Subject: Four-wheel robot car kit, about 10,000 a year

Hello,

We make small mechanical and electronic parts for the hobby trade on our own lines, with our own toolroom. Schools now ask us for a complete kit: a four-wheel robot car that pupils of 14 and over build, program and drive from a phone over Bluetooth. It has to be cheap. We would sooner fill our own lines than buy finished assemblies, but common hardware can come from anyone.

Ready to drive, it must fit a storage tray of 300 x 180 x 120 mm and weigh under 750 g. It drives indoors on dry, smooth floors at 10 to 30 °C, with at least 10 mm of clear height beneath, and it will hit walls at full speed. It should reach 0.3 m/s on fresh cells, carry 300 g of the builder's own additions, and turn on the spot with that load, also as the cells run down. Leave a free space of 80 x 40 x 20 mm for an add-on, and make it possible to add wheel-speed sensing later. The phone should reach it from 8 m.

Power is 6 V from AA cells (IEC LR6), changed without tools, for an hour of stop-and-go driving. A reversed cell or a short circuit must not burn anything.

Our lessons use a controller with the Uno outline (68.6 x 53.4 mm), its socket rows at 2.54 mm pitch and a USB-B socket. Wheels and drives must interchange with the trade's usual ones: a 5.4 mm shaft with two flats 3.5 mm apart, and two M3 fixing holes 17.5 mm apart, 20.5 mm from the shaft. Schools replace failed electronics from any hobby shop.

Pupils have screwdrivers, keys, a small spanner and a soldering iron. Teachers want the wiring in plain view.

Regards,
Product manager, education kits

---

**1. The hardest job is turning, not driving**

The car should weigh about 0.67 kg, or 0.97 kg loaded: 0.97 x 9.81 / 4 = 2.4 N a wheel. Rolling takes little. Turning on the spot drags every tyre sideways, and that sizes the drive.

- Steered front wheels lose. With a 118 mm wheelbase and 35° of lock, the radius is 118 / tan 35° = 169 mm, so the car cannot turn on the spot. Fixed wheels, with the two sides driven at different speeds, can.
- With the wheels 67 mm out and 59 mm fore and aft of the middle, and friction of 0.8, each wheel needs 0.8 x 2.4 x 59/89 x 0.0325 = 0.041 N·m loaded, and 0.028 empty.
- A wheelbase of 235 mm, the most that 65 mm wheels allow in 300 mm, would need 0.054 N·m. So the wheelbase is short. At 118 mm, the motors of one side lie tail to tail with 10 mm between their shaft ends.
- The full 180 mm of width would still need 0.038 N·m. I stay at 160 mm over the tyres.

**2. Four small motors, geared 48 to 1**

Each wheel has a brushed 130-size motor. Behind 48:1 it gives 0.118 N·m stalled at 6 V. With all four stalled, new cells sag to 4.5 V and the bridge takes 2 V, which leaves 0.118 x 2.5/6 = 0.049 N·m. One such motor a side, belted to both wheels, would owe 0.082 N·m and could not give it even at 4 V (0.079).

The ratio is a compromise:

- At 48:1, 3.2 V at the motor gives 9,600 x 3.2/6 / 48 = 107 rpm, or 0.36 m/s before load.
- At 60:1 the car would turn better but reach only 0.29 m/s before load.
- At 40:1 the torque falls to 0.041 N·m, with no margin.

The new bridge (section 7) adds speed and torque at all three, so 48:1 can stay.

**3. Four stages on two axes**

The teeth are 10:28, 11:33, 14:30 and 9:24. The first stage is a crown gear, which turns the drive from the lengthwise motor to the axle. The others share a centre distance of 11 mm, so two gears ride on one 2 mm pin and the idler on the output spindle.

The last mesh carries most: 0.049 / 0.0078 = 6.3 N. It therefore has module 0.65 instead of 0.5, and rounded roots. Acetal always runs against nylon (PA6). I estimate 17 to 20 MPa at the roots when stalled on four cells, still to be tested.

The case is two ABS shells with 1.2 mm walls round the gears. The acetal shaft runs in plain holes with 0.1 mm of play. In a loaded turn, the overhung wheel and the gear teeth together put about 12.5 N on the outer hole, or 12.5 / (5.4 x 1.5) = 1.5 MPa. Ball bearings would add cost for nothing at 107 rpm.

**4. Two identical clear plates**

A single plate would be filled by boards and cells, with no space for additions. I use two plates of 3 mm clear acrylic, 30 mm apart on six brass standoffs. The motor tabs rise 25 mm, so a 25 mm standoff would leave them no clearance. One drawing serves both plates; the price is holes that one of them does not use.

- The waist is 100 mm wide, 4 mm clear of each tyre. The plates' ends reach 130 mm from the middle and the tyres 91.5 mm, so a wall meets the plates first.
- Take 4.7 N of load, boards and cells at mid-span between the end standoffs, 202 mm apart, on the narrowest section, 45 mm: 4.7 x 202/4 x 6 / (45 x 9) = 3.5 MPa. Trebled at a hole's edge, and in 2.7 mm sheet, that is 13 MPa against acrylic's 70 or so, and the narrow section really lies beside the standoffs, where bending is least. But acrylic is brittle, and a hard drop can crack it.
- The gearmotors stand on the lower plate between acrylic tabs, whose heads hook under it. A web 18.6 mm wide between the tabs' openings locates each 18.8 mm gearbox.

**5. Wheels that push on, and discs for later**

The ABS hubs and slotted discs grip the shaft's flats with small crush ribs, so moulding scatter does not decide the fit. The rubber tyres are stretched over the rims. Each 26 mm disc has 20 slots and dips into a cross-shaped opening with room for a light barrier. No sensor is supplied.

**6. Cells, switch and fuse**

Four AA cells lie side by side in a polypropylene tray over the rear axle, held by lips and springs. A rib at each plus contact keeps a reversed cell off it. A polyethylene strip on each end wall covers the rivets' outer ends: a key laid along them would short cells ahead of the fuse. Glue doesn't hold on polypropylene, so four pegs on each strip are pressed into the hollow rivets; their grip is to be tested.

A two-pole rocker sits in the rear hole. Pole, resettable fuse and pole lie in series. Driving takes 0.9 A and the fuse holds 1.6 A; a short draws up to 6 / 0.85 = 7 A, and it trips at 3.2 A.

**7. Electronics from common parts**

The driver is an L298N bridge on a finned sink. It is common, and its 2 A a channel covers two stalled motors at 0.42 A each. Its 2 V loss is what I pay, and it is too much: the loaded turn needs 6 x 0.041/0.118 = 2.1 V at the motors, and used cells leave 3.8 - 2 = 1.8 V. A low-loss bridge module with an overcurrent cut-out, of a kind that hobby shops sell, must replace it, plugged into the driver board so that schools can change it, and must work down to 2.7 V: a stall then pulls used cells to about 5.2 x 1.5/(1.5 + 1) = 3.1 V, with 1.5 ohm in the four motors and 1 ohm in cells and leads, and the boards draw a little more. Stalls also draw more, so the fuse's rating and the gear roots must be worked out again. A low-dropout 5 V regulator on the driver feeds controller and radio.

**8. Leads**

Motor leads rise through slots in the wings to one terminal a side, in parallel. The holder's leads drop through windows behind it. Ten jumpers join the boards, and D0 and D1 stay free for USB. The radio's input bears only 3.3 V, so the jumper from D3 has 1,000 ohm in it, and 2,000 ohm joins its radio end to the ground jumper: 5 x 2/3 = 3.3 V. Both resistors are soldered in at the factory and sleeved, so any Uno can drive the radio.

**9. How each family is made**

- Plates and tabs: laser-cut from one sheet. There is no large tool, and the holes can change.
- Gears, shafts, shells, straps, discs, hubs, tray and rivet covers: injection-moulded. Most run at 40,000 a year, which pays for tools. Walls need draft; slides form the flatted shaft ends, which must not taper.
- Tyres: pressed. Contact strips: stamped. Sink: extruded and sawn. Controller and driver: the customer's own electronics line.
- Bought: motors, pins, spindles, fasteners, standoffs, springs, rivets, switch, fuse, radio, resistors, foam tape, terminals and sockets.

**Assembly**

1. In the factory, build the gears into the base, close the lid with two screws, slide in the motor and hook on its strap. Push on the disc.
2. In the factory too, rivet contacts and springs into the tray, press the covers on to the rivets' outer ends and stretch the tyres on.
3. Solder the motor leads. Put the inner tabs up through the lower plate, then set down the gearmotors and add outer tabs, screws and nuts. Push the tab heads up before tightening.
4. Fit the standoffs. Fit switch, tray, fuse and boards to the upper plate.
5. Feed the leads through, screw the upper plate on, push on the wheels, wire up and put in the cells.

**Service**

Cells lift out by hand. Controller and driver unscrew from above, the radio peels off its foam tape, and wheels pull off. No thread lock: it crazes acrylic.

**Check against the brief**

- Size: met, 260 x 160 x about 101 mm over the jumpers, in 300 x 180 x 120.
- Mass: met, about 670 g of 750; the parts not yet drawn must keep within the other 80.
- Clear height: met, 14.3 mm under the tab heads against 10.
- 10 to 30 °C: not shown. Cells give less at 10 °C and the fuse holds less at 30 °C, while a loaded turn takes 4 x 0.041/0.118 + 0.15 = 1.5 A. The turn and the fuse's new rating must be worked out at both ends.
- Speed: **missed** narrowly, 0.29 m/s at best against 0.3. Driving takes 0.19 A a motor, which loses 1.1 V in its 6 ohm: 9,600 x (3.2 - 1.1)/(6 - 1.1) / 48 = 86 rpm. The new bridge must make this good, and be tested for it.
- 300 g load: met for strength, 13 MPa against about 70 (section 4).
- Loaded turn on the spot: **missed** as the cells run down. On new cells it should just manage (0.049 against 0.041 N·m), to be tested. At 1.3 V a cell only 0.035 N·m is left, so the car turns only empty. The new bridge must cure this. Weight in the nose needs testing.
- One hour: 0.9 Ah of a nominal 2.5 Ah; to be tested.
- Add-on space: met, about 95 x 44 x 27 mm at the front of the lower plate, for 80 x 40 x 20.
- Wheel sensing: met, discs and openings are there.
- Phone control: **missed** for iPhones, whose apps can't use the HC-06's classic Bluetooth serial link. A Bluetooth LE module must replace it, unless the buyer, still to be asked, wants Android only.
- Radio at 8 m: to be tested.
- Reversed cell: the ribs keep it off the contact by only 0.5 mm; to be tested with several makes of cell.
- Short circuit: to be tested beyond the fuse, since the bridge must bear a shorted motor lead until the fuse trips; **missed** ahead of it, in the holder and its lead to the switch. The fuse must move to the holder's end of the plus lead, just behind the rear wall, and it needs a cover there; its size waits for its new rating, and the tripped fuse's heat there must be tested.
- Uno outline and socket rows, shaft and fixing holes: met, 68.6 x 53.4 mm and 2.54 mm pitch; 5.4 mm with flats 3.5 apart; M3 holes 17.5 apart, 20.5 from the shaft.
- USB-B socket: met, at the controller's front edge, where an Uno has it.
- The boards' other parts: **missed** so far. The controller's chip and jack and the driver's regulator and diodes are not drawn yet, nor are the two resistors in the radio's jumpers. The boards' circuits must be settled, and all that the final boards need must be drawn.
- Replacement electronics: **missed** in part. A standard Uno fits three of its four screws, and a standard driver's 5 V regulator wants more than four cells give. The 5 V supply must move to a step-up/step-down module from the hobby trade that takes 2.7 to 6.5 V, from used cells in a stall to new ones at rest; three screws must hold an Uno in the wall test.
- Wall bumps: to be tested with the new bridge, which lifts the speed to as much as 0.36 x (3.2 + 2)/3.2 = 0.59 m/s.
- Tools and tool-free cell change: met, with cross-head and slotted screws, a 2 mm key, 5.5 mm nuts and soldering; fingers free the cells.
- Wiring in view: met, above and through the clear plates.
- Cost: not costed. Parts and tools must be priced at 10,000 kits a year, and the buyer asked for a target.

Other trade-offs: a stall drops the supply to 3.8 V on used cells, and to about 3 V with the new bridge, so the program must ramp its starts. The sink gets too hot to touch in long driving; the new bridge must be shown to stay cool enough. There is no brake beyond shorting the motors.

None of these changes is made yet, and release must wait for them all.

design.py (build123d, millimetres) builds the pieces and their assembly, and ends with product, the parts list, where each made piece names the folder of its shop programs. Its other words: bodies: what moves as one, the first standing still; joins: how the copies of a body hold; joints: a tree, each at 0 in the pose drawn; couples: gears, screws, belts and cables; rolls: how it runs on the floor; cables: drawn only; order: each copy with the way it comes from, and how far; show: about six seconds of the product at work; along: threaded on before the wire is fixed; carries: the load of its use; yearly: how many are made in a year; spec: the ratings, loads, sizes and flows of such a product; drives: what moves each axis; tools: tool points with their payload. Part 1 of 3:

FILE: design.py
"""Four-wheel skid-steer car kit, built up and wired. The axles lie along x; it drives toward -y."""
from math import acos, atan, cos, degrees, pi, radians, sin, sqrt, tan

from build123d import *


UP = (Align.CENTER, Align.CENTER, Align.MIN)
DOWN = (Align.CENTER, Align.CENTER, Align.MAX)
CUT = Mode.SUBTRACT
SIDES = (1, -1)
DRAFT = 0.6  # of moulded walls, degrees

# Fasteners
M3, M3_CLEAR = 3, 3.4
PAN_HEAD_D, PAN_HEAD_H = 5.6, 2.4  # ISO 7045 M3
SUNK_HEAD_D, SUNK_HEAD_H = 6.72, 1.86  # ISO 10642 M3
NUT_AF, NUT_H = 5.5, 2.4  # ISO 4032 M3
SHORT_SCREW_L, BOARD_SCREW_L, MOTOR_SCREW_L = 8, 5, 30
STANDOFF_L, STANDOFF_AF, STANDOFF_THREAD = 30, 4.7, 8

# Male-female standoffs under the boards, which so come off from above
SPACER_M = 3  # both threads, major diameter
SPACER_PITCH = 0.5  # thread pitch
SPACER_L = 6  # length of the hexagon, the height that it gives
SPACER_STUD = 6  # stud length
SPACER_AF = 5.5  # width across flats
SPACER_DEPTH = 4.5  # female thread depth

# Wheel
TYRE_D, TYRE_W, TYRE_WALL, TYRE_SHOULDER = 65, 26, 2.2, 2.5
TREAD_DEPTH, TREAD_PITCHES, GROOVE_W, SIPE_W = 0.7, 40, 1, 0.8
GROOVES_Z = (-5, 0, 5)
SHOULDER_SIPE_SLANT, RIB_SIPE_SLANT, SIPE_KNEE_Z = 40, 35, 9
RIM_W, RIM_SEAT_D, RIM_BORE_D, RIM_FLANGE_D, RIM_FLANGE_T = 25.6, 49.6, 46.6, 52.4, 1.2
BEAD_W, BEAD_RIB_H, BEAD_STRETCH = 2, 0.9, 0.55
LEDGE_D, LEDGE_T = 41.6, 1.3
SPOKES, STAR_Z, STAR_T, STAR_DRAFT = 5, 8.5, 2.6, 10
SPOKE_TIP_W, STAR_NOTCH_R, STAR_NOTCH_ROUND = 5.6, 11.4, 3
DIMPLE_R, DIMPLE_D = 16, 2
DISH_D, DISH_FLOOR_D, DISH_FLOOR_Z, DISH_WALL = 17, 15, 5.5, 1.4
HUB_CAP_D, HUB_CAP_Z, HUB_NUT_R, HUB_NUT_D = 9, 10.4, 6, 1.4
HUB_BOSS_D, HUB_CORE_D, SPOKE_RIB_T, SPOKE_RIB_H = 8.2, 3.3, 1.1, 9

# Gearbox: the origin is on the output axis in the joint of the shells, the nose at +x, the wheel at +z
BOX_W, BOX_T, BOX_NOSE, BOX_BACK, BOX_CORNER, BOX_WALL = 22.4, 18.8, 11.2, -25.8, 4, 1.2
NECK_L, NECK_D, NECK_T, NECK_BORE, NECK_BORE_T = 11.6, 22.3, 17.4, 20.2, 15.3
LUG_L, LUG_W, LUG_T, LUG_HOLE_X, LUG_HOLE_D = 5, 5, 2.6, 13.7, 2.8
PEG_D, PEG_H = 4, 2
COLLAR_D, COLLAR_H = 7.6, 0.6
MOUNT_X, MOUNT_PITCH, MOUNT_D, MOUNT_BOSS_D = -20.5, 17.5, 3.1, 5
CASE_SCREW_X, CASE_SCREW_PITCH, CASE_BOSS_D = -23, 11.4, 4.6
CASE_SCREW_D, CASE_SCREW_L, CASE_HEAD_D, CASE_HEAD_H = 1.7, 12, 3.2, 1.4
CASE_PILOT_D, CASE_PILOT_L, CASE_SINK = 1.35, 6, 1.5
NOSE_DOWEL, BACK_DOWEL = (8.4, 8.4), (-24, 9.2)
DOWEL_D, DOWEL_H, DOWEL_POST_D, DOWEL_PLAY = 1.4, 1.6, 3.4, 0.1
HOOK_X, HOOK_L, HOOK_W, HOOK_H = -30.4, 4.2, 5, 1.2
SHAFT_D, SHAFT_FLATS, SHAFT_TIP, SHAFT_SHOULDER = 5.4, 3.5, 18.5, 10.3  # the TT motor's double-flat shaft
SHAFT_CORE_D, SHAFT_CORE_L = 1.7, 6.5
CRUSH, CRUSH_R, CRUSH_PITCH, SOCKET_PLAY, SOCKET_LAND = 0.1, 0.3, 2.4, 0.1, 0.8  # sockets clear this shaft and grip it by ribs and narrow lands alone; crush and play count both sides
RUN_PLAY, JOURNAL_PLAY, PRESS, LIGHT_PRESS, END_PLAY = 0.2, 0.1, 0.05, 0.03, 0.1
LEAD_IN = 0.3  # chamfer of bores, pins and the ends of teeth

# Gear train, 28/10 x 33/11 x 30/14 x 24/9 = 48, and the levels of its faces
MODULE, PRESSURE_ANGLE, SHIFT, THINNING, PINION_ADDENDUM = 0.5, 20, 0.25, 0.05, 0.9
MOTOR_TEETH, CROWN_TEETH = 10, 28
CROWN_PINION_TEETH, IDLER_TEETH = 11, 33
IDLER_PINION_TEETH, COMPOUND_TEETH = 14, 30
COMPOUND_PINION_TEETH, OUTPUT_TEETH = 9, 24
OUTPUT_MODULE, COMPOUND_PINION_SHIFT = 0.65, 0.4  # the last mesh is coarser, and its pinion is shifted out to the other meshes' centre distance
ROOT_ROUND = 0.25  # radius at the teeth's roots in the two slow meshes
PIN_X = RUN_PLAY / 2 - MODULE * (IDLER_PINION_TEETH + COMPOUND_TEETH) / 2  # under load the bores' play parts the gears again
PIN_D, PIN_L, PIN_Z, SPINDLE_Z = 2, 18, -9.4, -7.5
PIN_L_BAND, PIN_ROOM = 0.1, 0.15  # the pin's length is held to that either way, and the lid leaves this over its end
KNURL_D, KNURL_L, KNURL_RIBS = 2.15, 3.5, 12  # straight knurls, where steel is pressed into a gear
IDLER_BORE = KNURL_D + END_PLAY  # it slips over the spindle's knurl
PIN_BOSS_D, GEAR_HUB_D = 4.6, 4
CROWN_FOOT, CROWN_BACK, CROWN_ROOT, CROWN_TIP, CROWN_TOP = -4.9, -4.4, -3.15, -2.1, 1
CROWN_TOOTH = [(6.7, 1.1, 0.36), (7.8, 1.3, 0.25)]  # radius, width at the root, width at the tip
IDLER_FOOT, IDLER_BACK, IDLER_FACE, IDLER_TOP = -1.6, -1.4, 0.8, 5.1
COMPOUND_FOOT, COMPOUND_BACK, COMPOUND_FACE, COMPOUND_TOP = CROWN_TOP + END_PLAY, 3.4, 4.7, 7.4
OUTPUT_BACK, OUTPUT_FACE = 5.2, 7.6
GATE_R, GATE_DIMPLE_D, GATE_DIMPLE_DEPTH = 4.5, 3, 0.5  # gates lie in the wheels' backs, and are sunk where another gear runs past
THRUST_D, THRUST_T, INNER_COLLAR_D = 7, 1, 4.8
MOTOR_PINION_Z, MOTOR_PINION_L = 4.6, 4.4
RATIO = CROWN_TEETH / MOTOR_TEETH * IDLER_TEETH / CROWN_PINION_TEETH * COMPOUND_TEETH / IDLER_PINION_TEETH * OUTPUT_TEETH / COMPOUND_PINION_TEETH

# Motor, size 130: its front face on z = 0, its flats across y
MOTOR_D, MOTOR_FLATS, MOTOR_L, CAN_L, CAN_WALL = 20.1, 15.1, 25, 19.5, 0.5
MOTOR_BOSS_D, MOTOR_BOSS_H, CAP_BOSS_D, CAP_BOSS_H, CAP_WALL, CAP_ROUND = 6.1, 1.6, 9.8, 2.2, 1.2, 1.5
MOTOR_SHAFT_D, MOTOR_SHAFT_OUT, MOTOR_SHAFT_BACK = 2, 9, 28
TAG_X, TAG_Z, TAG_W, TAG_T, TAG_OUT = 5.4, -22, 2.2, 0.3, 3.3
ARMATURE_D, ARMATURE_Z, ARMATURE_L, POLES, AIR_GAP = 12.6, -13.5, 9, 3, 0.4
MAGNET_W, MAGNET_L, COMMUTATOR_D, COMMUTATOR_L = 11, 12, 3.4, 5
STRAP_T, STRAP_W, STRAP_END_W, STRAP_RING_D, STRAP_BAR, STRAP_STEP, STRAP_SPLAY, STRAP_LEAN = 0.9, 7.4, 10.6, 13.6, 2.4, 3, 0.15, 0.6

# Encoder disc
DISC_D, DISC_T, DISC_SLOTS, DISC_SLOT_W, DISC_SLOT_R = 26, 2.5, 20, 1.2, (7.2, 11.2)
DISC_HUB_D, DISC_HUB_L = 8, 3.8  # the hub reaches to the shaft's shoulder and stops on it

# Chassis
AXLE_Y, AXLE_Z, TRACK, BOX_X = 59, TYRE_D / 2, 134, 38.4
WHEEL_ANGLES = {(1, -1): 5, (-1, -1): 20, (-1, 1): 50, (1, 1): 66}
DECK_L, DECK_W, DECK_T, WAIST_W, WING_L = 260, 150, 3, 100, 35
BUMPER_Y, BUMPER_TIP, BUMPER_KNEE, DECK_ROUND = 97, 1.5, (47, 121.6), 1
LOWER_TOP = AXLE_Z - BOX_W / 2
UPPER_UNDER = LOWER_TOP + STANDOFF_L
UPPER_TOP = UPPER_UNDER + DECK_T
TAB_W, TAB_H, TAB_HEAD_W, TAB_HEAD_H, TAB_ROUND, TAB_PLAY = 12, 25, 16, 4, 1.5, 0.2
SHEET_BAND = 0.3  # the acrylic's thickness strays so far either way; the deck's slots and the tabs' long holes take it up
TAB_Y = AXLE_Y + MOUNT_X
INNER_TAB_X, OUTER_TAB_X = BOX_X - BOX_T / 2 - DECK_T / 2, BOX_X + BOX_T / 2 + DECK_T / 2
NUT_RELIEF_L, NUT_RELIEF_W = 4.6, 3  # room for the corners of the lower nut, which an open spanner holds from above
CORNER_POST, WING_POST_X = (50.5, 101), 57
ROUND_HOLE_Y, ROUND_HOLE_D = 100, 20
SWITCH_SINK = 0.8  # the rear hole is countersunk from below, as the switch snaps into 2.5 at most
CROSS_X, CROSS_L, CROSS_W, CROSS_ARM = 22, 22, 15.5, 7
BUMPER_SLOT_Y, BUMPER_SLOT_L, BUMPER_SLOT_W, SLANT_SLOT = 118.5, 62, 4, ((38, 117), (63, 103))
BUMPER_HOLES, BUMPER_HOLE_D = [(7, 126), (47, 118), (59, 111)], 3
WINDOW_Y, WINDOW_L, WINDOW_W, WINDOW_X, WINDOW_PITCH, FRONT_WINDOWS, REAR_WINDOWS = 96, 8.5, 4.5, 17, 8, 3, 4
WING_SLOT_X, WING_SLOT_L = 48, 16
AXLE_HOLES_X = (0, 11, 33)
LEAD_HOLE = (46, -12.5)
SPARE_HOLES = [(70, 7), (70, -7), (0, 3.5), (0, -3.5), LEAD_HOLE, (0, -78.5), (45.5, -86.5), (45.5, -92),
               (0, 26.5), (0, 33), (5.3, 37.5), (42.5, 56), (43, 87), (5, 86.5)]  # each also mirrored in x

# Battery holder, for IEC LR6 (AA) cells
TRAY_W, TRAY_L, TRAY_H, TRAY_ROUND = 63.5, 58, 16, 6
TRAY_FLOOR, TRAY_END, TRAY_SIDE, TRAY_SIDE_H, TRAY_NOTCH_L, TRAY_NOTCH_H, TRAY_SLIT = 1.3, 1.5, 1.2, 14, 18, 8, 2.5
DIVIDER_T, DIVIDER_H, DIVIDER_LOW, DIVIDER_DIP, DIVIDER_RAMP, LINK_GAP, LINK_GAP_Z = 0.9, 14, 7, 24, 7, 1.2, 5
CELL_D, CELL_L, CELL_NUB_D, CELL_NUB_H, CELL_PITCH, CELL_Z = 14.3, 50.3, 5.1, 1.2, 15.5, 9.35
BAYS_X = [(k - 1.5) * CELL_PITCH for k in range(4)]
MINUS_ENDS = [(-1) ** k for k in range(len(BAYS_X))]  # the end of each bay that has the spring
LINKS = [(0, -1), (1, 1), (2, -1)]  # the divider that a link crosses, and its end of the tray
TRAY_X, TRAY_SCREW_PITCH = -AXLE_HOLES_X[1], AXLE_HOLES_X[1] + AXLE_HOLES_X[2]
BAY_R, THROAT = (CELL_PITCH - DIVIDER_T) / 2, 13  # the throat between the lips holds the thinnest cell, 13.7
CATCH_OUT = BAY_R - THROAT / 2
CATCH_Y, CATCH_L, CATCH_Z, CATCH_LAND = 22, 6, 12.8, 0.3  # lips on the dividers
WINDOW_FOOT, WINDOW_TOP, WINDOW_DRAFT = 2.2, 1.4, 0.13  # windows in the floor, through which the mould reaches under the lips
GUARD_PROUD, GUARD_T, GUARD_H = 0.5, 1.2, 4.6  # a rib under each plus contact, which keeps a reversed cell off it
RAMP_W = 5  # a ramp above each plus contact leads the cell over the strip's edge
TRAY_PAD_D, TRAY_PAD_H, TRAY_RING_D, TRAY_RING_DEPTH = 9, 2.2, 8, 0.3
FRONT_HOLES, FRONT_SLOT_X, FRONT_SLOT_W, FRONT_SLOT_H = [(-17.6, 7), (-17.6, 11)], -1.6, 1.2, 8  # in the front wall, as (x, z)
STRIP_T, STRIP_EYE_D, STRIP_LIFT, LEAD_TAG_L, LEAD_TAG_TURN, LEAD_D, LEAD_HOLE_D = 0.2, 7, 0.03, 6.6, 130, 1.3, 1.6  # the strips lie on the foot of the drafted wall
TAG_OUTLINE = [(3.5, -3.5, 3.4), (3.5, 1.5, 2), (1.4, 8.5, 1.2), (-1.4, 8.5, 1.2), (-3.5, 1.5, 2), (-3.5, -3.5, 3.4)]  # corners and their radii
RIVET_D, RIVET_BORE, RIVET_HEAD_D, RIVET_HEAD_H, RIVET_RIM, RIVET_SLOPE, RIVET_SET_D, RIVET_HOLE_D = 2.5, 1.7, 4, 0.5, 0.1, 30, 4.2, 2.6
CONTACT_Y = TRAY_L / 2 - TRAY_END - STRIP_LIFT - STRIP_T
RIVET_GRIP = TRAY_L / 2 - TRAY_RING_DEPTH - CONTACT_Y
COVER_L, COVER_W, COVER_T, COVER_HOLLOW, COVER_PEG_L = 3 * CELL_PITCH + 8, 6.4, 1.2, 0.4, 1.4  # over the rivets' outer ends, clear of the leads below; the pegs end short of the cells' poles
SPRING_WIRE, SPRING_BASE_D, SPRING_TIP_D, SPRING_COILS, SPRING_FREE = 0.7, 9, 5.5, 3, 8  # 2.6 N/mm, 11 N on the cell, 0.04 ohm; the rivet goes in through the tip
SPRING_L = 2 * CONTACT_Y - RIVET_HEAD_H - CELL_L

# Round two-pole rocker switch in the rear deck hole; it rocks across the car, so that a finger clears the holder
SWITCH_HOLE = 20  # hole in the panel
SWITCH_BEZEL = 23  # bezel's diameter
SWITCH_LIP = 2  # bezel's height above the panel
SWITCH_PANEL_MIN = 0.8  # thinnest panel
SWITCH_PANEL_MAX = 2.5  # thickest panel
SWITCH_DEPTH = 14  # body behind the panel's front, without terminals
SWITCH_BALL = 16.6  # rocker's diameter
SWITCH_TIP = 10  # rocker's tilt to either side
SWITCH_PITCH = 7  # of the terminals, both ways
SWITCH_TABS = [(a * SWITCH_PITCH / 2, b * SWITCH_PITCH / 2) for b in SIDES for a in SIDES]  # two for the leads, then two for the fuse
SWITCH_TAB = 4.8  # terminals' width
SWITCH_TAB_T = 0.8  # terminals' thickness
SWITCH_TAB_L = 8  # terminals' length
SWITCH_EYE_Z = 3 - SWITCH_DEPTH - SWITCH_TAB_L  # the holes in the terminals

# Resettable fuse, with each of its cropped legs soldered into a terminal of the switch: pole, fuse and pole lie in series
FUSE_D, FUSE_T, FUSE_PITCH, FUSE_LEG_D, FUSE_LEG_L, FUSE_GAP = 9, 3, 5.1, 0.6, 4, 3

BOARD_T, BOARD_HOLE_D, BOARD_ROUND = 1.6, 3.2, 1
BOARD_Z = UPPER_TOP + SPACER_L
BOARD_TOP = BOARD_Z + BOARD_T
PITCH, POST, PIN_HOLE_D, PIN_TAIL = 2.54, 0.64, 1, 3  # 0.1 inch headers with square posts
SOCKET_H, HEADER_BAR_H, HEADER_POST_L, PLUG_L, PLUG_W, JUMPER_D = 8.5, 2.5, 6, 14, 2.5, 1.3

# Controller, with the Uno's outline and socket rows; its USB socket and jack look forward, clear of the tyres
CONTROLLER_AT = (26.7, -96)
CONTROLLER_OUTLINE = [(0, 0), (66, 0), (66, 2.5), (68.6, 5.1), (68.6, 37.8), (66, 40.4), (66, 51.9), (64.5, 53.4), (0, 53.4)]
CONTROLLER_HOLES = [(14, 2.6), (14, 50.8), (66, 7.6), (66, 35.6)]
SOCKETS = {"high": (10, 18.8, 50.8), "low": (8, 45.72, 50.8), "power": (8, 27.94, 2.54), "analogue": (6, 50.8, 2.54)}  # ways, first way
USB_AT, JACK_AT, ICSP_AT = (8.8, 36.85), (11.9, 11), (63.6, 30.5)  # of each one's first pin
USB_L, USB_W, USB_H, USB_BACK = 16, 12, 11, 1  # USB-B socket; its back lies that far behind the first pin
USB_MOUTH_L, USB_MOUTH_W, USB_MOUTH_H, USB_TONGUE_W, USB_TONGUE_H = 9, 8.5, 7.8, 5.6, 3.2
USB_PINS, USB_LEGS = [(0, 0), (0, 2.5), (-2, 0), (-2, 2.5)], [(-4.71, -4.77), (-4.71, 7.27)]  # from the first pin
USB_LEG_W, USB_LEG_T, USB_LEG_HOLE_D = 1.6, 1, 2.3

# Motor driver
DRIVER_AT, DRIVER_W, DRIVER_HOLE_PITCH = (0, 4), 43, 37
DRIVER_HOLES = [(a * DRIVER_HOLE_PITCH / 2, b * DRIVER_HOLE_PITCH / 2) for a in SIDES for b in SIDES]
TERMINAL_PITCH, TERMINAL_FRONT, TERMINAL_BACK, TERMINAL_H, TERMINAL_HOLE_D = 5, 4, 3.6, 10, 1.3
CAGE_W, CAGE_L, CAGE_H, CAGE_Z, TERMINAL_SCREW_D = 3.8, 4.8, 5.2, 1.2, 3.6
TERMINAL_INSET, MOTOR_TERMINAL_Y, SUPPLY_TERMINAL_X = 17.3, -5.7, -7.9
SIGNAL_WAYS, SIGNAL_AT, REGULATOR_LINK_AT = 6, (1.9, -16.1), (-10.9, -11)  # of each strip's first post
CAP_W, CAP_L, CAP_H = 2.4, 5, 6.2  # jumper caps: one ties each enable to 5 V, the third feeds the regulator
CHIP_Y, CHIP_LEADS, CHIP_ROW, CHIP_BACK = 2.5, 15, 5.08, 9.58  # Multiwatt 15, from its front row of leads
CHIP_W, CHIP_T, CHIP_SEAT, CHIP_BODY_H, CHIP_H, CHIP_TAB_T, CHIP_HOLE_Z, CHIP_HOLE_D = 20, 4.6, 4.5, 10.7, 22, 1.6, 19.2, 3.75
SINK_W, SINK_H, SINK_BASE, SINK_CHEEK, SINK_FIN_L, SINK_FIN_T, SINK_FINS_X = 23, 24.5, 3.5, 5.5, 7, 1.25, (2.6, 6.75)

# Radio, with its pins toward -y
RADIO_AT, RADIO_L, RADIO_W, RADIO_T, RADIO_WAYS = (38, 64), 37, 16, 1.2, 4
MODULE_L, MODULE_W, MODULE_T, AERIAL_L = 27, 13, 0.8, 4
MODULE_PITCH, MODULE_SIDE_PADS, MODULE_END_PADS = 1.5, 13, 8
TAPE_L, TAPE_W, TAPE_T = 26, 13, 2


def polar(r, angle):
    return r * cos(radians(angle)), r * sin(radians(angle))


def row(ways, x, y):
    """The places of a header's ways."""
    return [(x + k * PITCH, y) for k in range(ways)]


def drafted(d, length):
    """The radius that a moulded round of diameter d has grown to after that length."""
    return d / 2 + length * tan(radians(DRAFT))


def flatted(d, flats):
    """A circle with two flats across y."""
    with BuildSketch() as section:
        Circle(d / 2)
        Rectangle(d + 1, flats, mode=Mode.INTERSECT)
    return section.sketch


def mouth(d, z):
    """The lead-in of a hole of diameter d that goes up from the height z."""
    with BuildPart() as cone:
        with Locations((0, 0, z)):
            Cone(d / 2 + LEAD_IN, d / 2, LEAD_IN, align=UP)
    return cone.part


def bore(d, start, end):
    """A hole along z with a lead-in at its lower end."""
    with BuildPart() as hole:
        with Locations((0, 0, start)):
            Cylinder(d / 2, end - start, align=UP)
        add(mouth(d, start))
    return hole.part


# ---------------------------------------------------------------- chassis

def deck_sketch():
    waist, half, tip = WAIST_W / 2, DECK_W / 2, BUMPER_Y + BUMPER_TIP
    with BuildSketch() as deck:
        with BuildLine():
            bow = ThreePointArc((-BUMPER_KNEE[0], BUMPER_KNEE[1]), (0, DECK_L / 2), BUMPER_KNEE)
            for s in SIDES:
                TangentArc((s * BUMPER_KNEE[0], BUMPER_KNEE[1]), (s * half, tip), tangent=bow % 1 if s > 0 else -(bow % 0))
                Polyline([(s * x, y) for x, y in [(half, tip), (half, BUMPER_Y), (waist, BUMPER_Y), (waist, WING_L / 2), (half, WING_L / 2), (half, 0)]])
            mirror(about=Plane.XZ)
        make_face()
        fillet([v for v in deck.vertices() if min(abs(abs(v.Y) - y) for y in (BUMPER_Y, WING_L / 2)) < 0.01], DECK_ROUND)
        with GridLocations(2 * OUTER_TAB_X, 2 * TAB_Y, 2, 2):  # edge notches for the outer tabs
            Rectangle(DECK_T + TAB_PLAY, TAB_W + TAB_PLAY, mode=CUT)
        with GridLocations(2 * INNER_TAB_X - SHEET_BAND, 2 * TAB_Y, 2, 2):  # slots for the inner tabs; the web between slot and notch locates the gearbox
            Rectangle(DECK_T + SHEET_BAND + TAB_PLAY, TAB_W + TAB_PLAY, mode=CUT)
        with GridLocations(2 * (INNER_TAB_X - NUT_RELIEF_W), 2 * TAB_Y, 2, 2):
            Rectangle(DECK_T, NUT_RELIEF_L, mode=CUT)
        with GridLocations(2 * CROSS_X, 2 * AXLE_Y, 2, 2):  # crosses for the discs and their light barriers
            Rectangle(CROSS_ARM, CROSS_L, mode=CUT)
            Rectangle(CROSS_W, CROSS_ARM, mode=CUT)
        with GridLocations(1, 2 * ROUND_HOLE_Y, 1, 2):
            Circle(ROUND_HOLE_D / 2, mode=CUT)
        with GridLocations(1, 2 * BUMPER_SLOT_Y, 1, 2):
            SlotCenterToCenter(BUMPER_SLOT_L, BUMPER_SLOT_W, mode=CUT)
        for a, b in WHEEL_ANGLES:
            start, end = (Vector(a * x, b * y) for x, y in SLANT_SLOT)
            SlotCenterPoint((start + end) / 2, end, BUMPER_SLOT_W, mode=CUT)
            with Locations([(a * x, b * y) for x, y in BUMPER_HOLES]):
                Circle(BUMPER_HOLE_D / 2, mode=CUT)
            with Locations([(a * (WINDOW_X + k * WINDOW_PITCH), b * WINDOW_Y) for k in range(REAR_WINDOWS if b > 0 else FRONT_WINDOWS)]):
                Rectangle(WINDOW_W, WINDOW_L, mode=CUT)
        with GridLocations(2 * CROSS_X, 1, 2, 1):
            Rectangle(WINDOW_W, WINDOW_L, mode=CUT)
        with GridLocations(2 * WING_SLOT_X, 1, 2, 1):
            Rectangle(WINDOW_W, WING_SLOT_L, mode=CUT)
        spare = SPARE_HOLES + [(x, b * AXLE_Y) for x in AXLE_HOLES_X for b in SIDES]
        with Locations(sorted({(a * x, y) for x, y in spare for a in SIDES}) + POSTS + BOARD_SCREWS):
            Circle(M3_CLEAR / 2, mode=CUT)
    return deck.sketch


POSTS = [(a * CORNER_POST[0], b * CORNER_POST[1]) for a, b in WHEEL_ANGLES] + [(a * WING_POST_X, 0) for a in SIDES]
BOARD_SCREWS = [(CONTROLLER_AT[0] - y, CONTROLLER_AT[1] + x) for x, y in CONTROLLER_HOLES] + [(DRIVER_AT[0] + x, DRIVER_AT[1] + y) for x, y in DRIVER_HOLES]


def deck_blank():
    with BuildPart() as blank:
        extrude(deck_sketch(), DECK_T, dir=(0, 0, 1))
    return blank.part


def make_deck():
    with BuildPart() as deck:
        add(deck_blank())
        with Locations((0, ROUND_HOLE_Y)):
            Cone(ROUND_HOLE_D / 2 + SWITCH_SINK, ROUND_HOLE_D / 2, SWITCH_SINK, align=UP, mode=CUT)
    return deck.part


def make_motor_tab():
    """y = 0 is the deck's top. The head is pushed up against the deck before the screws are tightened."""
    with BuildPart() as tab:
        with BuildSketch() as outline:
            with Locations((0, -DECK_T)):
                Rectangle(TAB_W, TAB_H + DECK_T, align=(Align.CENTER, Align.MIN))
                Rectangle(TAB_HEAD_W, TAB_HEAD_H, align=(Align.CENTER, Align.MAX))
            levels = outline.vertices().group_by(Axis.Y)
            fillet(levels[0] + levels[-1], TAB_ROUND)
            with Locations([(0, BOX_W / 2 + s * MOUNT_PITCH / 2) for s in SIDES]):
                SlotCenterToCenter(2 * SHEET_BAND, M3_CLEAR, rotation=90, mode=CUT)
        extrude(amount=DECK_T)
    return tab.part


# ---------------------------------------------------------------- gearbox

BOX_ROOM = BOX_T / 2 - BOX_WALL
DOWELS = [(x, s * y) for x, y in (NOSE_DOWEL, BACK_DOWEL) for s in SIDES]


def box_outline(inset):
    with BuildSketch() as outline:
        with Locations(((BOX_NOSE + BOX_BACK) / 2, 0)):
            Rectangle(BOX_NOSE - BOX_BACK - 2 * inset, BOX_W - 2 * inset)
        fillet(outline.vertices().group_by(Axis.X)[-1], BOX_CORNER - inset)
    return outline.sketch


def box_room():
    """The room for the gears in one shell, round the screw bosses and dowel posts."""
    with BuildPart() as room:
        extrude(box_outline(BOX_WALL), BOX_ROOM, taper=DRAFT)
        for s in SIDES:
            for x, y, d in ((MOUNT_X, MOUNT_PITCH / 2, MOUNT_BOSS_D), (CASE_SCREW_X, CASE_SCREW_PITCH / 2, CASE_BOSS_D), (*BACK_DOWEL, MOUNT_BOSS_D), (*NOSE_DOWEL, DOWEL_POST_D)):
                with Locations((x, s * y)):
                    Cone(d / 2, drafted(d, BOX_ROOM), BOX_ROOM, align=UP, mode=CUT)
    return room.part.solids().sort_by(SortBy.VOLUME)[-1]


def neck(d, flats, start, end):
    """Half of a flat-sided round along x, with drafted ends."""
    with BuildPart() as half:
        with BuildSketch():
            with Locations(((start + end) / 2, 0)):
                Rectangle(start - end, 2 * d)
        extrude(amount=d, taper=DRAFT)
        extrude(Plane.YZ.offset(end - 1) * flatted(d, flats), start - end + 2, mode=Mode.INTERSECT)
    return half.part


def shell_outside():
    """One shell before it is hollowed: joint on z = 0, broad face at +z."""
    with BuildPart() as shell:
        extrude(box_outline(0), BOX_T / 2, taper=DRAFT)
        fillet(shell.edges().group_by(Axis.Z)[-1], BOX_WALL / 3)
        add(neck(NECK_D, NECK_T, BOX_BACK + BOX_WALL / 2, BOX_BACK - NECK_L))
        with BuildSketch(Plane.XZ):  # the strap's hook, with its lead-in toward the motor
            with Locations((HOOK_X, NECK_T / 2)):
                Polygon((-HOOK_L, 0), (0, 0), (0, HOOK_H), (-HOOK_L / 3, HOOK_H), align=None)
        extrude(amount=HOOK_W / 2, both=True)
        with Locations((0, 0, BOX_T / 2)):
            Cylinder(COLLAR_D / 2, COLLAR_H, align=UP)
    return shell.part


def shell_inside():
    """The gears' room with the journal's lead-in, the motor's cradle and the seat of its boss."""
    with BuildPart() as inside:
        add(box_room())
        add(mouth(SHAFT_D + JOURNAL_PLAY, BOX_ROOM))
        add(neck(NECK_BORE, NECK_BORE_T, BOX_BACK, BOX_BACK - 2 * NECK_L))
        add(neck(MOTOR_BOSS_D + END_PLAY, 2 * MOTOR_BOSS_D, BOX_BACK + 2 * BOX_WALL, BOX_BACK - BOX_WALL))
    return inside.part


def hollow_shell():
    with BuildPart() as shell:
        add(shell_outside())
        add(shell_inside(), mode=CUT)
        Cylinder((SHAFT_D + JOURNAL_PLAY) / 2, BOX_T, align=UP, mode=CUT)
        with Locations([(MOUNT_X, s * MOUNT_PITCH / 2) for s in SIDES]):
            Cone(MOUNT_D / 2, drafted(MOUNT_D, BOX_T), BOX_T, align=UP, mode=CUT)
    return shell.part


def make_gearbox_base():
    """The inboard shell; it is turned over in the gearbox."""
    boss_z = END_PLAY - CROWN_FOOT
    with BuildPart() as base:
        add(hollow_shell())
        with BuildSketch() as lug:
            with Locations((BOX_NOSE - BOX_WALL / 2, 0)):
                Rectangle(LUG_L + BOX_WALL / 2, LUG_W, align=(Align.MIN, Align.CENTER))
            fillet(lug.vertices().group_by(Axis.X)[-1], BOX_WALL / 2)
            with Locations((LUG_HOLE_X, 0)):
                Circle(LUG_HOLE_D / 2, mode=CUT)
        extrude(amount=LUG_T)
        with Locations((PIN_X, 0, BOX_T / 2)):
            Cylinder(PEG_D / 2, PEG_H, align=UP)
        fillet(base.edges().group_by(Axis.Z)[-1], BOX_WALL / 3)
        with Locations((PIN_X, 0, boss_z)):
            Cone(PIN_BOSS_D / 2 - END_PLAY, PIN_BOSS_D / 2, BOX_ROOM - boss_z, align=UP)
        with Locations((PIN_X, 0)):
            add(bore(PIN_D - LIGHT_PRESS, boss_z, -PIN_Z), mode=CUT)
        with Locations([(CASE_SCREW_X, s * CASE_SCREW_PITCH / 2) for s in SIDES]):
            Cone((CASE_SCREW_D + RUN_PLAY) / 2, drafted(CASE_SCREW_D + RUN_PLAY, BOX_T), BOX_T, align=UP, mode=CUT)
            with Locations((0, 0, BOX_T / 2)):
                Cylinder((CASE_HEAD_D + RUN_PLAY) / 2, CASE_SINK, align=DOWN, mode=CUT)
        with Locations(DOWELS):
            Cylinder(DOWEL_D / 2, DOWEL_H, align=DOWN)
        chamfer(base.edges().group_by(Axis.Z)[0], LEAD_IN)
    return base.part


def make_gearbox_lid():
    """The shell on the wheel's side. The shaft and then the dowels set it true before the pin's chamfered end meets its hole."""
    boss_z = COMPOUND_TOP + END_PLAY
    with BuildPart() as lid:
        add(hollow_shell())
        with Locations((PIN_X, 0, boss_z)):
            Cylinder(GEAR_HUB_D / 2, BOX_ROOM - boss_z, align=UP)
            Cylinder((PIN_D + END_PLAY) / 2, PIN_Z + PIN_L + PIN_ROOM - boss_z, align=UP, mode=CUT)
        with Locations([(CASE_SCREW_X, s * CASE_SCREW_PITCH / 2) for s in SIDES]):
            Cylinder(CASE_PILOT_D / 2, CASE_PILOT_L, align=UP, mode=CUT)
        with Locations(DOWELS):
            add(bore(DOWEL_D + DOWEL_PLAY, 0, DOWEL_H + 0.4), mode=CUT)
    return lid.part


def tip_radius(teeth, shift, module=MODULE):
    return module * (teeth / 2 + shift + (PINION_ADDENDUM if shift > 0 else 1))


def root_radius(teeth, shift, module=MODULE):
    return module * (teeth / 2 + shift - 1.25)


def spur(teeth, shift, z, module=MODULE, rounded=False):
    """Involute teeth at height z, the first on +x."""
    alpha = radians(PRESSURE_ANGLE)
    base, root, tip = module * teeth / 2 * cos(alpha), root_radius(teeth, shift, module), tip_radius(teeth, shift, module)
    start = max(base, root)

    def half(r):
        roll = acos(min(base / r, 1))
        return degrees((pi / 2 + 2 * shift * tan(alpha) - THINNING / module) / teeth + tan(alpha) - alpha - tan(roll) + roll)

    with BuildSketch(Plane.XY.offset(z)) as gear:
        with BuildLine():
            for k in range(teeth):
                middle = k * 360 / teeth
                for s in SIDES:
                    ThreePointArc([polar(r, middle + s * half(r)) for r in (start, (2 * start + tip) / 3, tip)])
                    if base > root:
                        Line(polar(root, middle + s * half(base)), polar(base, middle + s * half(base)))
                Line(polar(tip, middle - half(tip)), polar(tip, middle + half(tip)))
                Line(polar(root, middle + half(start)), polar(root, middle + 360 / teeth - half(start)))
        make_face()
        if rounded:
            fillet(gear.vertices().sort_by_distance((0, 0, 0))[:2 * teeth], ROOT_ROUND)
    return gear.sketch


def knurl(z):
    """The section of a straight knurl on a 2 mm shaft, at height z."""
    with BuildSketch(Plane.XY.offset(z)) as ribs:
        Polygon(*[polar(PIN_D - KNURL_D / 2 if k % 2 else KNURL_D / 2, k * 180 / KNURL_RIBS) for k in range(2 * KNURL_RIBS)], align=None)
    return ribs.sketch


def tooth_ends(teeth, z, shift=SHIFT, module=MODULE):
    """What is chamfered off a pinion's upper end, so that the next wheel slides into mesh."""
    tip = tip_radius(teeth, shift, module)
    with BuildPart() as ring:
        with BuildSketch(Plane.XZ):
            Polygon((tip - 2 * LEAD_IN, z), (tip + 2 * LEAD_IN, z - 2 * LEAD_IN), (tip + 2 * LEAD_IN, z), align=None)
        revolve(axis=Axis.Z)
    return ring.part


def gate_dimple(z):
    """In a wheel's back at the height z."""
    with BuildPart() as dimple:
        with Locations((GATE_R, 0, z)):
            Cone(GATE_DIMPLE_D / 2, GATE_DIMPLE_D / 2 - LEAD_IN, GATE_DIMPLE_DEPTH, align=UP)
    return dimple.part


def make_motor_pinion():
    with BuildPart() as pinion:
        extrude(spur(MOTOR_TEETH, 0, 0), MOTOR_PINION_L, dir=(0, 0, 1))
        add(bore(MOTOR_SHAFT_D - PRESS, 0, MOTOR_PINION_L), mode=CUT)
    return pinion.part


def make_crown_gear():
    with BuildPart() as tooth:
        for r, root, tip in CROWN_TOOTH:
            with BuildSketch(Plane.YZ.offset(r)):
                Polygon((-root / 2, CROWN_ROOT), (root / 2, CROWN_ROOT), (tip / 2, CROWN_TIP), (-tip / 2, CROWN_TIP), align=None)
        loft()
    with BuildPart() as crown:
        with Locations((0, 0, CROWN_BACK)):
            Cylinder(CROWN_TOOTH[-1][0] + END_PLAY, CROWN_ROOT - CROWN_BACK, align=UP)
            Cylinder(GEAR_HUB_D / 2, CROWN_BACK - CROWN_FOOT, align=DOWN)
        with PolarLocations(0, CROWN_TEETH):
            add(tooth.part)
        extrude(spur(CROWN_PINION_TEETH, SHIFT, CROWN_ROOT), CROWN_TOP - CROWN_ROOT, dir=(0, 0, 1))
        add(tooth_ends(CROWN_PINION_TEETH, CROWN_TOP), mode=CUT)
        add(bore(PIN_D + RUN_PLAY, CROWN_FOOT, CROWN_TOP), mode=CUT)
    return crown.part


def make_idler_gear():
    with BuildPart() as idler:
        extrude(spur(IDLER_TEETH, -SHIFT, IDLER_BACK), IDLER_FACE - IDLER_BACK, dir=(0, 0, 1))
        extrude(spur(IDLER_PINION_TEETH, SHIFT, IDLER_FACE, rounded=True), IDLER_TOP - IDLER_FACE, dir=(0, 0, 1))
        with Locations((0, 0, IDLER_BACK)):
            Cylinder(GEAR_HUB_D / 2, IDLER_BACK - IDLER_FOOT, align=DOWN)
        add(tooth_ends(IDLER_PINION_TEETH, IDLER_TOP), mode=CUT)
        add(bore(IDLER_BORE, IDLER_FOOT, IDLER_TOP), mode=CUT)
        add(gate_dimple(IDLER_BACK), mode=CUT)
    return idler.part


def make_compound_gear():
    with BuildPart() as compound:
        extrude(spur(COMPOUND_TEETH, -SHIFT, COMPOUND_BACK, rounded=True), COMPOUND_FACE - COMPOUND_BACK, dir=(0, 0, 1))
        extrude(spur(COMPOUND_PINION_TEETH, COMPOUND_PINION_SHIFT, COMPOUND_FACE, OUTPUT_MODULE, rounded=True), COMPOUND_TOP - COMPOUND_FACE, dir=(0, 0, 1))
        with Locations((0, 0, COMPOUND_BACK)):
            Cylinder(GEAR_HUB_D / 2, COMPOUND_BACK - COMPOUND_FOOT, align=DOWN)
        add(tooth_ends(COMPOUND_PINION_TEETH, COMPOUND_TOP, COMPOUND_PINION_SHIFT, OUTPUT_MODULE), mode=CUT)
        add(bore(PIN_D + RUN_PLAY, COMPOUND_FOOT, COMPOUND_TOP), mode=CUT)
    return compound.part


def shaft_end():
    """Thrust collar, journal and flatted end, toward +z."""
    with BuildPart() as end:
        with Locations((0, 0, BOX_ROOM - END_PLAY)):
            Cylinder(THRUST_D / 2, THRUST_T, align=DOWN)
            Cylinder(SHAFT_D / 2, SHAFT_TIP - BOX_ROOM + END_PLAY, align=UP)
        with Locations([(0, s * (SHAFT_FLATS + SHAFT_D) / 2, SHAFT_SHOULDER) for s in SIDES]):
            Box(2 * SHAFT_D, SHAFT_D, SHAFT_TIP, align=UP, mode=CUT)
        chamfer(end.edges().group_by(Axis.Z)[-1], LEAD_IN)
        with Locations((0, 0, SHAFT_TIP)):
            Hole(SHAFT_CORE_D / 2, SHAFT_CORE_L)
    return end.part


def make_output_gear():
    with BuildPart() as output:
        extrude(spur(OUTPUT_TEETH, 0, OUTPUT_BACK, OUTPUT_MODULE, rounded=True), OUTPUT_FACE - OUTPUT_BACK, dir=(0, 0, 1))
        add(shaft_end())
        add(bore(PIN_D - PRESS, OUTPUT_BACK, SPINDLE_Z + PIN_L), mode=CUT)
        add(gate_dimple(OUTPUT_BACK), mode=CUT)
    return output.part


def make_inner_shaft():
    """Carries the encoder disc; it is turned over in the gearbox."""
    top = END_PLAY - IDLER_FOOT
    with BuildPart() as shaft:
        add(shaft_end())
        with Locations((0, 0, top)):
            Cone(INNER_COLLAR_D / 2 - END_PLAY, INNER_COLLAR_D / 2, BOX_ROOM - END_PLAY - THRUST_T - top, align=UP)
        add(bore(PIN_D - PRESS, top, -SPINDLE_Z), mode=CUT)
    return shaft.part


STRAP_END_Z = HOOK_X - BOX_BACK + STRAP_BAR


def strap_line(out):
    """One leg of the strap's inner (out = 0) or outer face, as (y, z) from the motor's back to the hook."""
    return [(MOTOR_FLATS / 2 + out, -MOTOR_L - out), (MOTOR_FLATS / 2 + STRAP_SPLAY + out, -NECK_L - STRAP_STEP - out / 4),
            (NECK_T / 2 + out, -NECK_L - out / 4), (NECK_T / 2 + STRAP_SPLAY + out, STRAP_END_Z)]


def strap_side(out):
    """The area inside the strap's inner or outer face."""
    with BuildSketch(Plane.YZ) as side:
        Polygon(*strap_line(out), *[(-y, z) for y, z in reversed(strap_line(out))], align=None)
        fillet(side.vertices().group_by(Axis.Y)[0], CAP_ROUND + out)
    return side.sketch


def strap_plan():
    """The legs, seen square to the motor's flats."""
    edge = [(STRAP_W / 2 - STRAP_LEAN, -MOTOR_L - STRAP_T), (STRAP_W / 2, -NECK_L - STRAP_STEP), (STRAP_END_W / 2 - STRAP_LEAN, -NECK_L), (STRAP_END_W / 2, STRAP_END_Z)]
    with BuildSketch(Plane.XZ) as plan:
        Polygon(*edge, *[(-x, z) for x, z in reversed(edge)], align=None)
    return plan.sketch


def make_motor_strap():
    """In the motor's frame: it passes behind the end cap and hooks on both flats of the neck."""
    back = -MOTOR_L - STRAP_T
    with BuildPart() as strap:
        extrude(strap_side(STRAP_T), STRAP_END_W, both=True)
        extrude(strap_side(0), STRAP_END_W, both=True, mode=CUT)
        extrude(strap_plan(), NECK_T, both=True, mode=Mode.INTERSECT)
        fillet(strap.edges().filter_by(Axis.Y).group_by(Axis.Z)[-1], STRAP_BAR / 2)
        with Locations((0, 0, back)):
            extrude(Plane.XY.offset(back) * flatted(STRAP_RING_D, MOTOR_FLATS - 2 * CAP_ROUND), STRAP_T)
            Cylinder((CAP_BOSS_D + RUN_PLAY) / 2, STRAP_T, align=UP, mode=CUT)
        with Locations((0, 0, HOOK_X - BOX_BACK)):
            Box(HOOK_W + 2 * RUN_PLAY, 2 * NECK_T, HOOK_L + 2 * RUN_PLAY, align=DOWN, mode=CUT)
    return strap.part


def shaft_socket():
    """Clear of the flatted shaft, with a narrow land at each round side, which centres it, and two crush ribs on each flat."""
    with BuildSketch() as socket:
        add(flatted(SHAFT_D + SOCKET_PLAY, SHAFT_FLATS + SOCKET_PLAY))
        Rectangle(2 * SHAFT_D, SOCKET_LAND, mode=CUT)
        add(flatted(SHAFT_D - LIGHT_PRESS, SHAFT_FLATS))
        with GridLocations(CRUSH_PITCH, SHAFT_FLATS - CRUSH + 2 * CRUSH_R, 2, 2):
            Circle(CRUSH_R, mode=CUT)
    return socket.sketch


def disc_mouth():
    """The hub's bore, which narrows from its end to the ribbed socket in the disc."""
    with BuildPart() as funnel:
        for z, play in ((DISC_T, SOCKET_PLAY), (DISC_T + DISC_HUB_L, SOCKET_PLAY + 2 * LEAD_IN)):
            with BuildSketch(Plane.XY.offset(z)):
                add(flatted(SHAFT_D + play, SHAFT_FLATS + play))
        loft()
    return funnel.part


def make_encoder_disc():
    with BuildPart() as disc:
        with BuildSketch():
            Circle(DISC_D / 2)
            with PolarLocations(sum(DISC_SLOT_R) / 2, DISC_SLOTS):
                Rectangle(DISC_SLOT_R[1] - DISC_SLOT_R[0], DISC_SLOT_W, mode=CUT)
            add(shaft_socket(), mode=CUT)
        extrude(amount=DISC_T)
        with BuildSketch(Plane.XY.offset(DISC_T)):
            Circle(DISC_HUB_D / 2)
        extrude(amount=DISC_HUB_L, taper=2 * DRAFT)
        add(disc_mouth(), mode=CUT)
    return disc.part


# ---------------------------------------------------------------- wheel: z = 0 is the tyre's middle, +z outboard

WHEEL_Z = TRACK / 2 - BOX_X
HUB_BOSS_END = SHAFT_SHOULDER - WHEEL_Z
BEAD_Z = RIM_W / 2 - RIM_FLANGE_T
RIM_SLOPE = 0.2  # of the flanges' and ribs' sides, so that the slides draw


def rim_section():
    seat, flange, bore, half = RIM_SEAT_D / 2, RIM_FLANGE_D / 2, RIM_BORE_D / 2, RIM_W / 2
    rib = BEAD_Z - BEAD_W
    outer = [(seat, rib - RIM_FLANGE_T - RIM_SLOPE), (seat + BEAD_RIB_H, rib - RIM_FLANGE_T), (seat + BEAD_RIB_H, rib - RIM_SLOPE), (seat, rib),
             (seat, BEAD_Z), (flange, BEAD_Z + RIM_SLOPE), (flange, half - 0.3), (flange - 0.3, half)]
    inner = [(bore + 0.4, half), (bore - 0.2, STAR_Z + LEDGE_T), (LEDGE_D / 2 + 0.2, STAR_Z + LEDGE_T), (LEDGE_D / 2, STAR_Z), (bore, STAR_Z), (bore + 0.3, -half)]
    with BuildSketch(Plane.XZ) as section:
        Polygon(*[(r, -z) for r, z in reversed(outer)], *outer, *inner, align=None)
    return section.sketch


def centre_section():
    top, under = STAR_Z + STAR_T, DISH_FLOOR_Z - DISH_WALL
    with BuildSketch(Plane.XZ) as section:
        Polygon((0, HUB_BOSS_END), (HUB_BOSS_D / 2, HUB_BOSS_END), (HUB_CAP_D / 2, under), (DISH_FLOOR_D / 2 + DISH_WALL - 0.3, under), (DISH_D / 2 + DISH_WALL - 0.3, STAR_Z),
                (DISH_D / 2 + DISH_WALL - 0.3, top), (DISH_D / 2, top), (DISH_FLOOR_D / 2, DISH_FLOOR_Z), (HUB_CAP_D / 2 + 0.2, DISH_FLOOR_Z), (HUB_CAP_D / 2, HUB_CAP_Z - 0.5),
                (HUB_CAP_D / 2 - 0.5, HUB_CAP_Z), (0, HUB_CAP_Z), align=None)
    return section.sketch


def make_wheel_hub():
    reach, under = RIM_BORE_D / 2 + 0.8, DISH_FLOOR_Z - DISH_WALL
    socket = SHAFT_TIP - SHAFT_SHOULDER + 0.4
    with BuildPart() as rib:
        with BuildSketch(Plane.XY.offset(STAR_Z)):
            with Locations(((DISH_FLOOR_D / 2 + 0.6 + reach) / 2, 0)):
                Rectangle(reach - DISH_FLOOR_D / 2 - 0.6, SPOKE_RIB_T)
        extrude(amount=-SPOKE_RIB_H, taper=DRAFT)
        with BuildSketch(Plane.XZ):
            Polygon((0, STAR_Z), (0, under), (DISH_D / 2 + DISH_WALL, under), (reach, STAR_Z - SPOKE_RIB_H), (reach, STAR_Z), align=None)
        extrude(amount=SPOKE_RIB_T, both=True, mode=Mode.INTERSECT)
    with BuildPart() as hub:
        with BuildSketch(Plane.XY.offset(STAR_Z)) as star:
            corners = []
            for k in range(SPOKES):
                turn = k * 360 / SPOKES
                corners += [Vector(reach, s * SPOKE_TIP_W / 2).rotate(Axis.Z, turn) for s in (-1, 1)] + [Vector(polar(STAR_NOTCH_R, turn + 180 / SPOKES))]
            Polygon(*corners, align=None)
            fillet(star.vertices().sort_by_distance((0, 0, 0))[:SPOKES], STAR_NOTCH_ROUND)
            Circle(DISH_D / 2 + 0.2, mode=CUT)
        extrude(amount=STAR_T, taper=STAR_DRAFT)
        revolve(rim_section(), Axis.Z)
        revolve(centre_section(), Axis.Z)
        with PolarLocations(0, SPOKES):
            add(rib.part)
        with Locations((0, 0, DISH_FLOOR_Z)), PolarLocations(HUB_NUT_R + 0.2, SPOKES, 180 / SPOKES):
            Cylinder(HUB_NUT_D / 2, HUB_NUT_D, align=UP)
        with Locations((0, 0, STAR_Z + STAR_T)), PolarLocations(DIMPLE_R, SPOKES):
            Cone(DIMPLE_D / 4, DIMPLE_D / 2, DIMPLE_D / 4, align=DOWN, mode=CUT)
        extrude(Plane.XY.offset(HUB_BOSS_END) * shaft_socket(), socket, mode=CUT)
        extrude(Plane.XY.offset(HUB_BOSS_END) * flatted(SHAFT_D + 2 * LEAD_IN, SHAFT_FLATS + 2 * LEAD_IN), 0.7, taper=30, mode=CUT)  # lead-in
        with Locations((0, 0, HUB_BOSS_END + socket)):
            Cone(HUB_CORE_D / 2, HUB_CORE_D / 2 - 0.25, HUB_CAP_Z - DISH_WALL - HUB_BOSS_END - socket, align=UP, mode=CUT)
    return hub.part


def tyre_section(inset=0):
    """The carcass without its hollow, or that much smaller all round."""
    with BuildSketch(Plane.XZ) as section:
        Rectangle(TYRE_D / 2 - inset, TYRE_W - 2 * inset, align=(Align.MIN, Align.CENTER))
        fillet(section.vertices().group_by(Axis.X)[-1], max(TYRE_SHOULDER - inset, 1))
    return section.sketch


def tyre_hollow():
    """All that lies inside the tyre: the rim's room and the air under the tread."""
    seat, flange, half, bead = RIM_SEAT_D / 2, RIM_FLANGE_D / 2, TYRE_W / 2, BEAD_Z - BEAD_W + END_PLAY
    side = [(TYRE_D / 2 - TYRE_WALL, half - TYRE_WALL - 1), (TYRE_D / 2 - TYRE_WALL - 1, half - TYRE_WALL), (flange + 1.8, half - TYRE_WALL), (flange + 0.4, bead), (seat - BEAD_STRETCH, bead),
            (seat - BEAD_STRETCH, BEAD_Z), (flange, BEAD_Z + RIM_SLOPE), (flange + 0.2, half - 0.4), (flange + 1, half), (0, half)]
    with BuildSketch(Plane.XZ) as section:
        Polygon(*[(r, -z) for r, z in reversed(side)], *side, align=None)
    return section.sketch


def make_tyre():
    r, rib = TYRE_D / 2, GROOVES_Z[-1]
    with BuildPart() as pitch:  # the cross grooves of one pitch, which run over the shoulders
        with BuildSketch(Plane.YZ.offset(r - TYRE_SHOULDER - TREAD_DEPTH)):
            for s in SIDES:
                lean = s * (SIPE_KNEE_Z - rib) * tan(radians(SHOULDER_SIPE_SLANT))
                line = [(-lean, s * rib), (0, s * SIPE_KNEE_Z), (0, s * TYRE_W)]
                Polygon(*[(y - s * SIPE_W / 2, z) for y, z in reversed(line)], *[(y + s * SIPE_W / 2, z) for y, z in line], align=None)
                with Locations((0, s * rib / 2)):
                    Rectangle(SIPE_W, rib / cos(radians(RIB_SIPE_SLANT)) - GROOVE_W / 3, rotation=RIB_SIPE_SLANT)
        extrude(amount=TYRE_SHOULDER + 2 * TREAD_DEPTH)
        revolve(tyre_section(TREAD_DEPTH - END_PLAY), Axis.Z, mode=CUT)
    with BuildPart() as tyre:
        revolve(tyre_section(), Axis.Z)
        revolve(tyre_hollow(), Axis.Z, mode=CUT)
        with BuildSketch(Plane.XZ):
            with Locations([(r, z) for z in GROOVES_Z]):
                Rectangle(2 * TREAD_DEPTH, GROOVE_W)
        revolve(axis=Axis.Z, mode=CUT)
        with PolarLocations(0, TREAD_PITCHES):
            add(pitch.part, mode=CUT)
    return tyre.part


# ---------------------------------------------------------------- battery holder: the cells lie along y

BAY_END = TRAY_L / 2 - TRAY_END
DIVIDERS_X = [x + CELL_PITCH / 2 for x in BAYS_X[:-1]]
LEAD_HOLES = [(s * (BAYS_X[-1] + polar(LEAD_TAG_L, LEAD_TAG_TURN)[1]), CELL_Z + polar(LEAD_TAG_L, LEAD_TAG_TURN)[0]) for s in (-1, 1)]  # minus and plus, as (x, z)
WING_Y, WING_SPAN = (BAY_END - TRAY_SLIT + TRAY_NOTCH_L / 2) / 2, BAY_END - TRAY_SLIT - TRAY_NOTCH_L / 2
WING_TIP_Z = CELL_Z + sqrt(BAY_R ** 2 - (THROAT / 2) ** 2)
CATCHES = [(x + way * DIVIDER_T / 2, way, end * CATCH_Y) for x in DIVIDERS_X for way in SIDES for end in SIDES]  # wall, the way it looks, y

WINGS = [(s * (BAYS_X[-1] + BAY_R), -s, end * WING_Y) for s in SIDES for end in SIDES]


def tray_room():
    """The four bays, round their dividers, the pads under the cells and the ribs and ramps at the plus contacts."""
    pluses = [(x, -end) for x, end in zip(BAYS_X, MINUS_ENDS)]
    with BuildPart() as dividers:
        with BuildSketch(Plane.XY.offset(TRAY_FLOOR)):
            with Locations([(x, 0) for x in DIVIDERS_X]):
                Rectangle(DIVIDER_T + 2 * END_PLAY, TRAY_L)
        extrude(amount=DIVIDER_H - TRAY_FLOOR, taper=DRAFT)
        with BuildSketch(Plane.YZ):
            with Locations((0, DIVIDER_H)):
                Trapezoid(DIVIDER_DIP + 2 * DIVIDER_RAMP, DIVIDER_H - DIVIDER_LOW, 45, rotation=180, align=(Align.CENTER, Align.MIN))
        extrude(amount=TRAY_W, both=True, mode=CUT)
        with BuildSketch(Plane.XY.offset(LINK_GAP_Z)):  # they stand free of the end walls, to give way to a cell and to let the links pass
            with GridLocations(1, 2 * (BAY_END + LINK_GAP), 1, 2):
                Rectangle(TRAY_W, 4 * LINK_GAP)
        extrude(amount=TRAY_H, taper=-2 * DRAFT, mode=CUT)
    with BuildPart() as room:
        with BuildSketch(Plane.XY.offset(CELL_Z)):
            Rectangle(TRAY_W - 2 * TRAY_SIDE, 2 * BAY_END)
        extrude(amount=TRAY_FLOOR - CELL_Z, taper=DRAFT)
        with BuildSketch(Plane.XY.offset(CELL_Z)):
            Rectangle(TRAY_W - 2 * TRAY_SIDE, 2 * BAY_END)
        extrude(amount=TRAY_H, taper=-DRAFT)
        add(dividers.part, mode=CUT)
        with Locations([(s * TRAY_SCREW_PITCH / 2, 0, TRAY_FLOOR) for s in SIDES]):
            Cylinder(TRAY_PAD_D / 2, TRAY_PAD_H - TRAY_FLOOR, align=UP, mode=CUT)
        with Locations([(x, s * DIVIDER_DIP * 2 / 3, TRAY_FLOOR) for x in BAYS_X for s in SIDES]):  # the cells lie on two ribs each
            Box(TRAY_PAD_D / 2, TRAY_SIDE, TRAY_PAD_H - TRAY_FLOOR, align=UP, mode=CUT)
        with BuildSketch(Plane.XY.offset(TRAY_FLOOR)):
            with Locations([(x, end * BAY_END) for x, end in pluses]):
                Rectangle(GUARD_T, 2 * (STRIP_T + RIVET_HEAD_H + GUARD_PROUD))
        extrude(amount=GUARD_H - TRAY_FLOOR, taper=DRAFT, mode=CUT)
        foot = CELL_Z + STRIP_EYE_D / 2 + END_PLAY
        for x, end in pluses:
            with BuildSketch(Plane.YZ.offset(x)):
                ramp = [(-END_PLAY, foot), (STRIP_T - 2 * STRIP_LIFT, foot + STRIP_T), (-END_PLAY, TRAY_H - END_PLAY)]
                Polygon(*[(end * (BAY_END - out), z) for out, z in ramp[::-end]], align=None)
            extrude(amount=RAMP_W / 2, both=True, mode=CUT)
    return room.part


def catch_windows():
    """Under each lip and wing, a window through the floor."""
    with BuildPart() as windows:
        for places, length, top in ((CATCHES, CATCH_L, CATCH_Z), (WINGS, WING_SPAN, WING_TIP_Z)):
            for x, way, y in places:
                for z, back, out, l in ((0, WINDOW_DRAFT, WINDOW_FOOT, length + WINDOW_TOP), (top, 0, WINDOW_TOP, length)):
                    with BuildSketch(Plane.XY.offset(z)):
                        with Locations((x + way * (out - back) / 2, y)):
                            Rectangle(out + back, l)
                loft()
    return windows.part


def wing_section(s):
    """A side wall's top, which curls over the outer cell at its full thickness; the origin is on the cell's axis."""
    outer, top, tip = BAY_R + TRAY_SIDE, TRAY_SIDE_H - CELL_Z, WING_TIP_Z - CELL_Z
    with BuildSketch() as section:
        with BuildLine():
            crest = (s * sqrt(outer ** 2 - top ** 2), top)
            RadiusArc((s * BAY_R, 0), (s * THROAT / 2, tip), -s * BAY_R)
            Polyline((s * THROAT / 2, tip), (s * THROAT / 2, tip + CATCH_LAND), (crest[0] - s * CATCH_LAND, top), crest)
            RadiusArc(crest, (s * outer, 0), s * outer)
            Line((s * outer, 0), (s * BAY_R, 0))
        make_face()
    return section.sketch


def end_openings(end):
    """What pierces an end wall: the rivets' holes in their rings, and the leads' holes or the front's holes and slot."""
    with BuildPart() as openings:
        wall = Plane.XZ.offset(-end * TRAY_L / 2)
        with BuildSketch(wall):
            with Locations([(x, CELL_Z) for x in BAYS_X]):
                Circle(RIVET_HOLE_D / 2)
            with Locations(LEAD_HOLES if end > 0 else FRONT_HOLES):
                Circle(LEAD_HOLE_D / 2)
            if end < 0:
                with Locations((FRONT_SLOT_X, CELL_Z)):
                    SlotOverall(FRONT_SLOT_H, FRONT_SLOT_W, rotation=90)
        extrude(amount=end * (TRAY_END + 2 * END_PLAY))
        with BuildSketch(wall):
            with Locations([(x, CELL_Z) for x in BAYS_X]):
                Circle(TRAY_RING_D / 2)
        extrude(amount=end * TRAY_RING_DEPTH)
    return openings.part
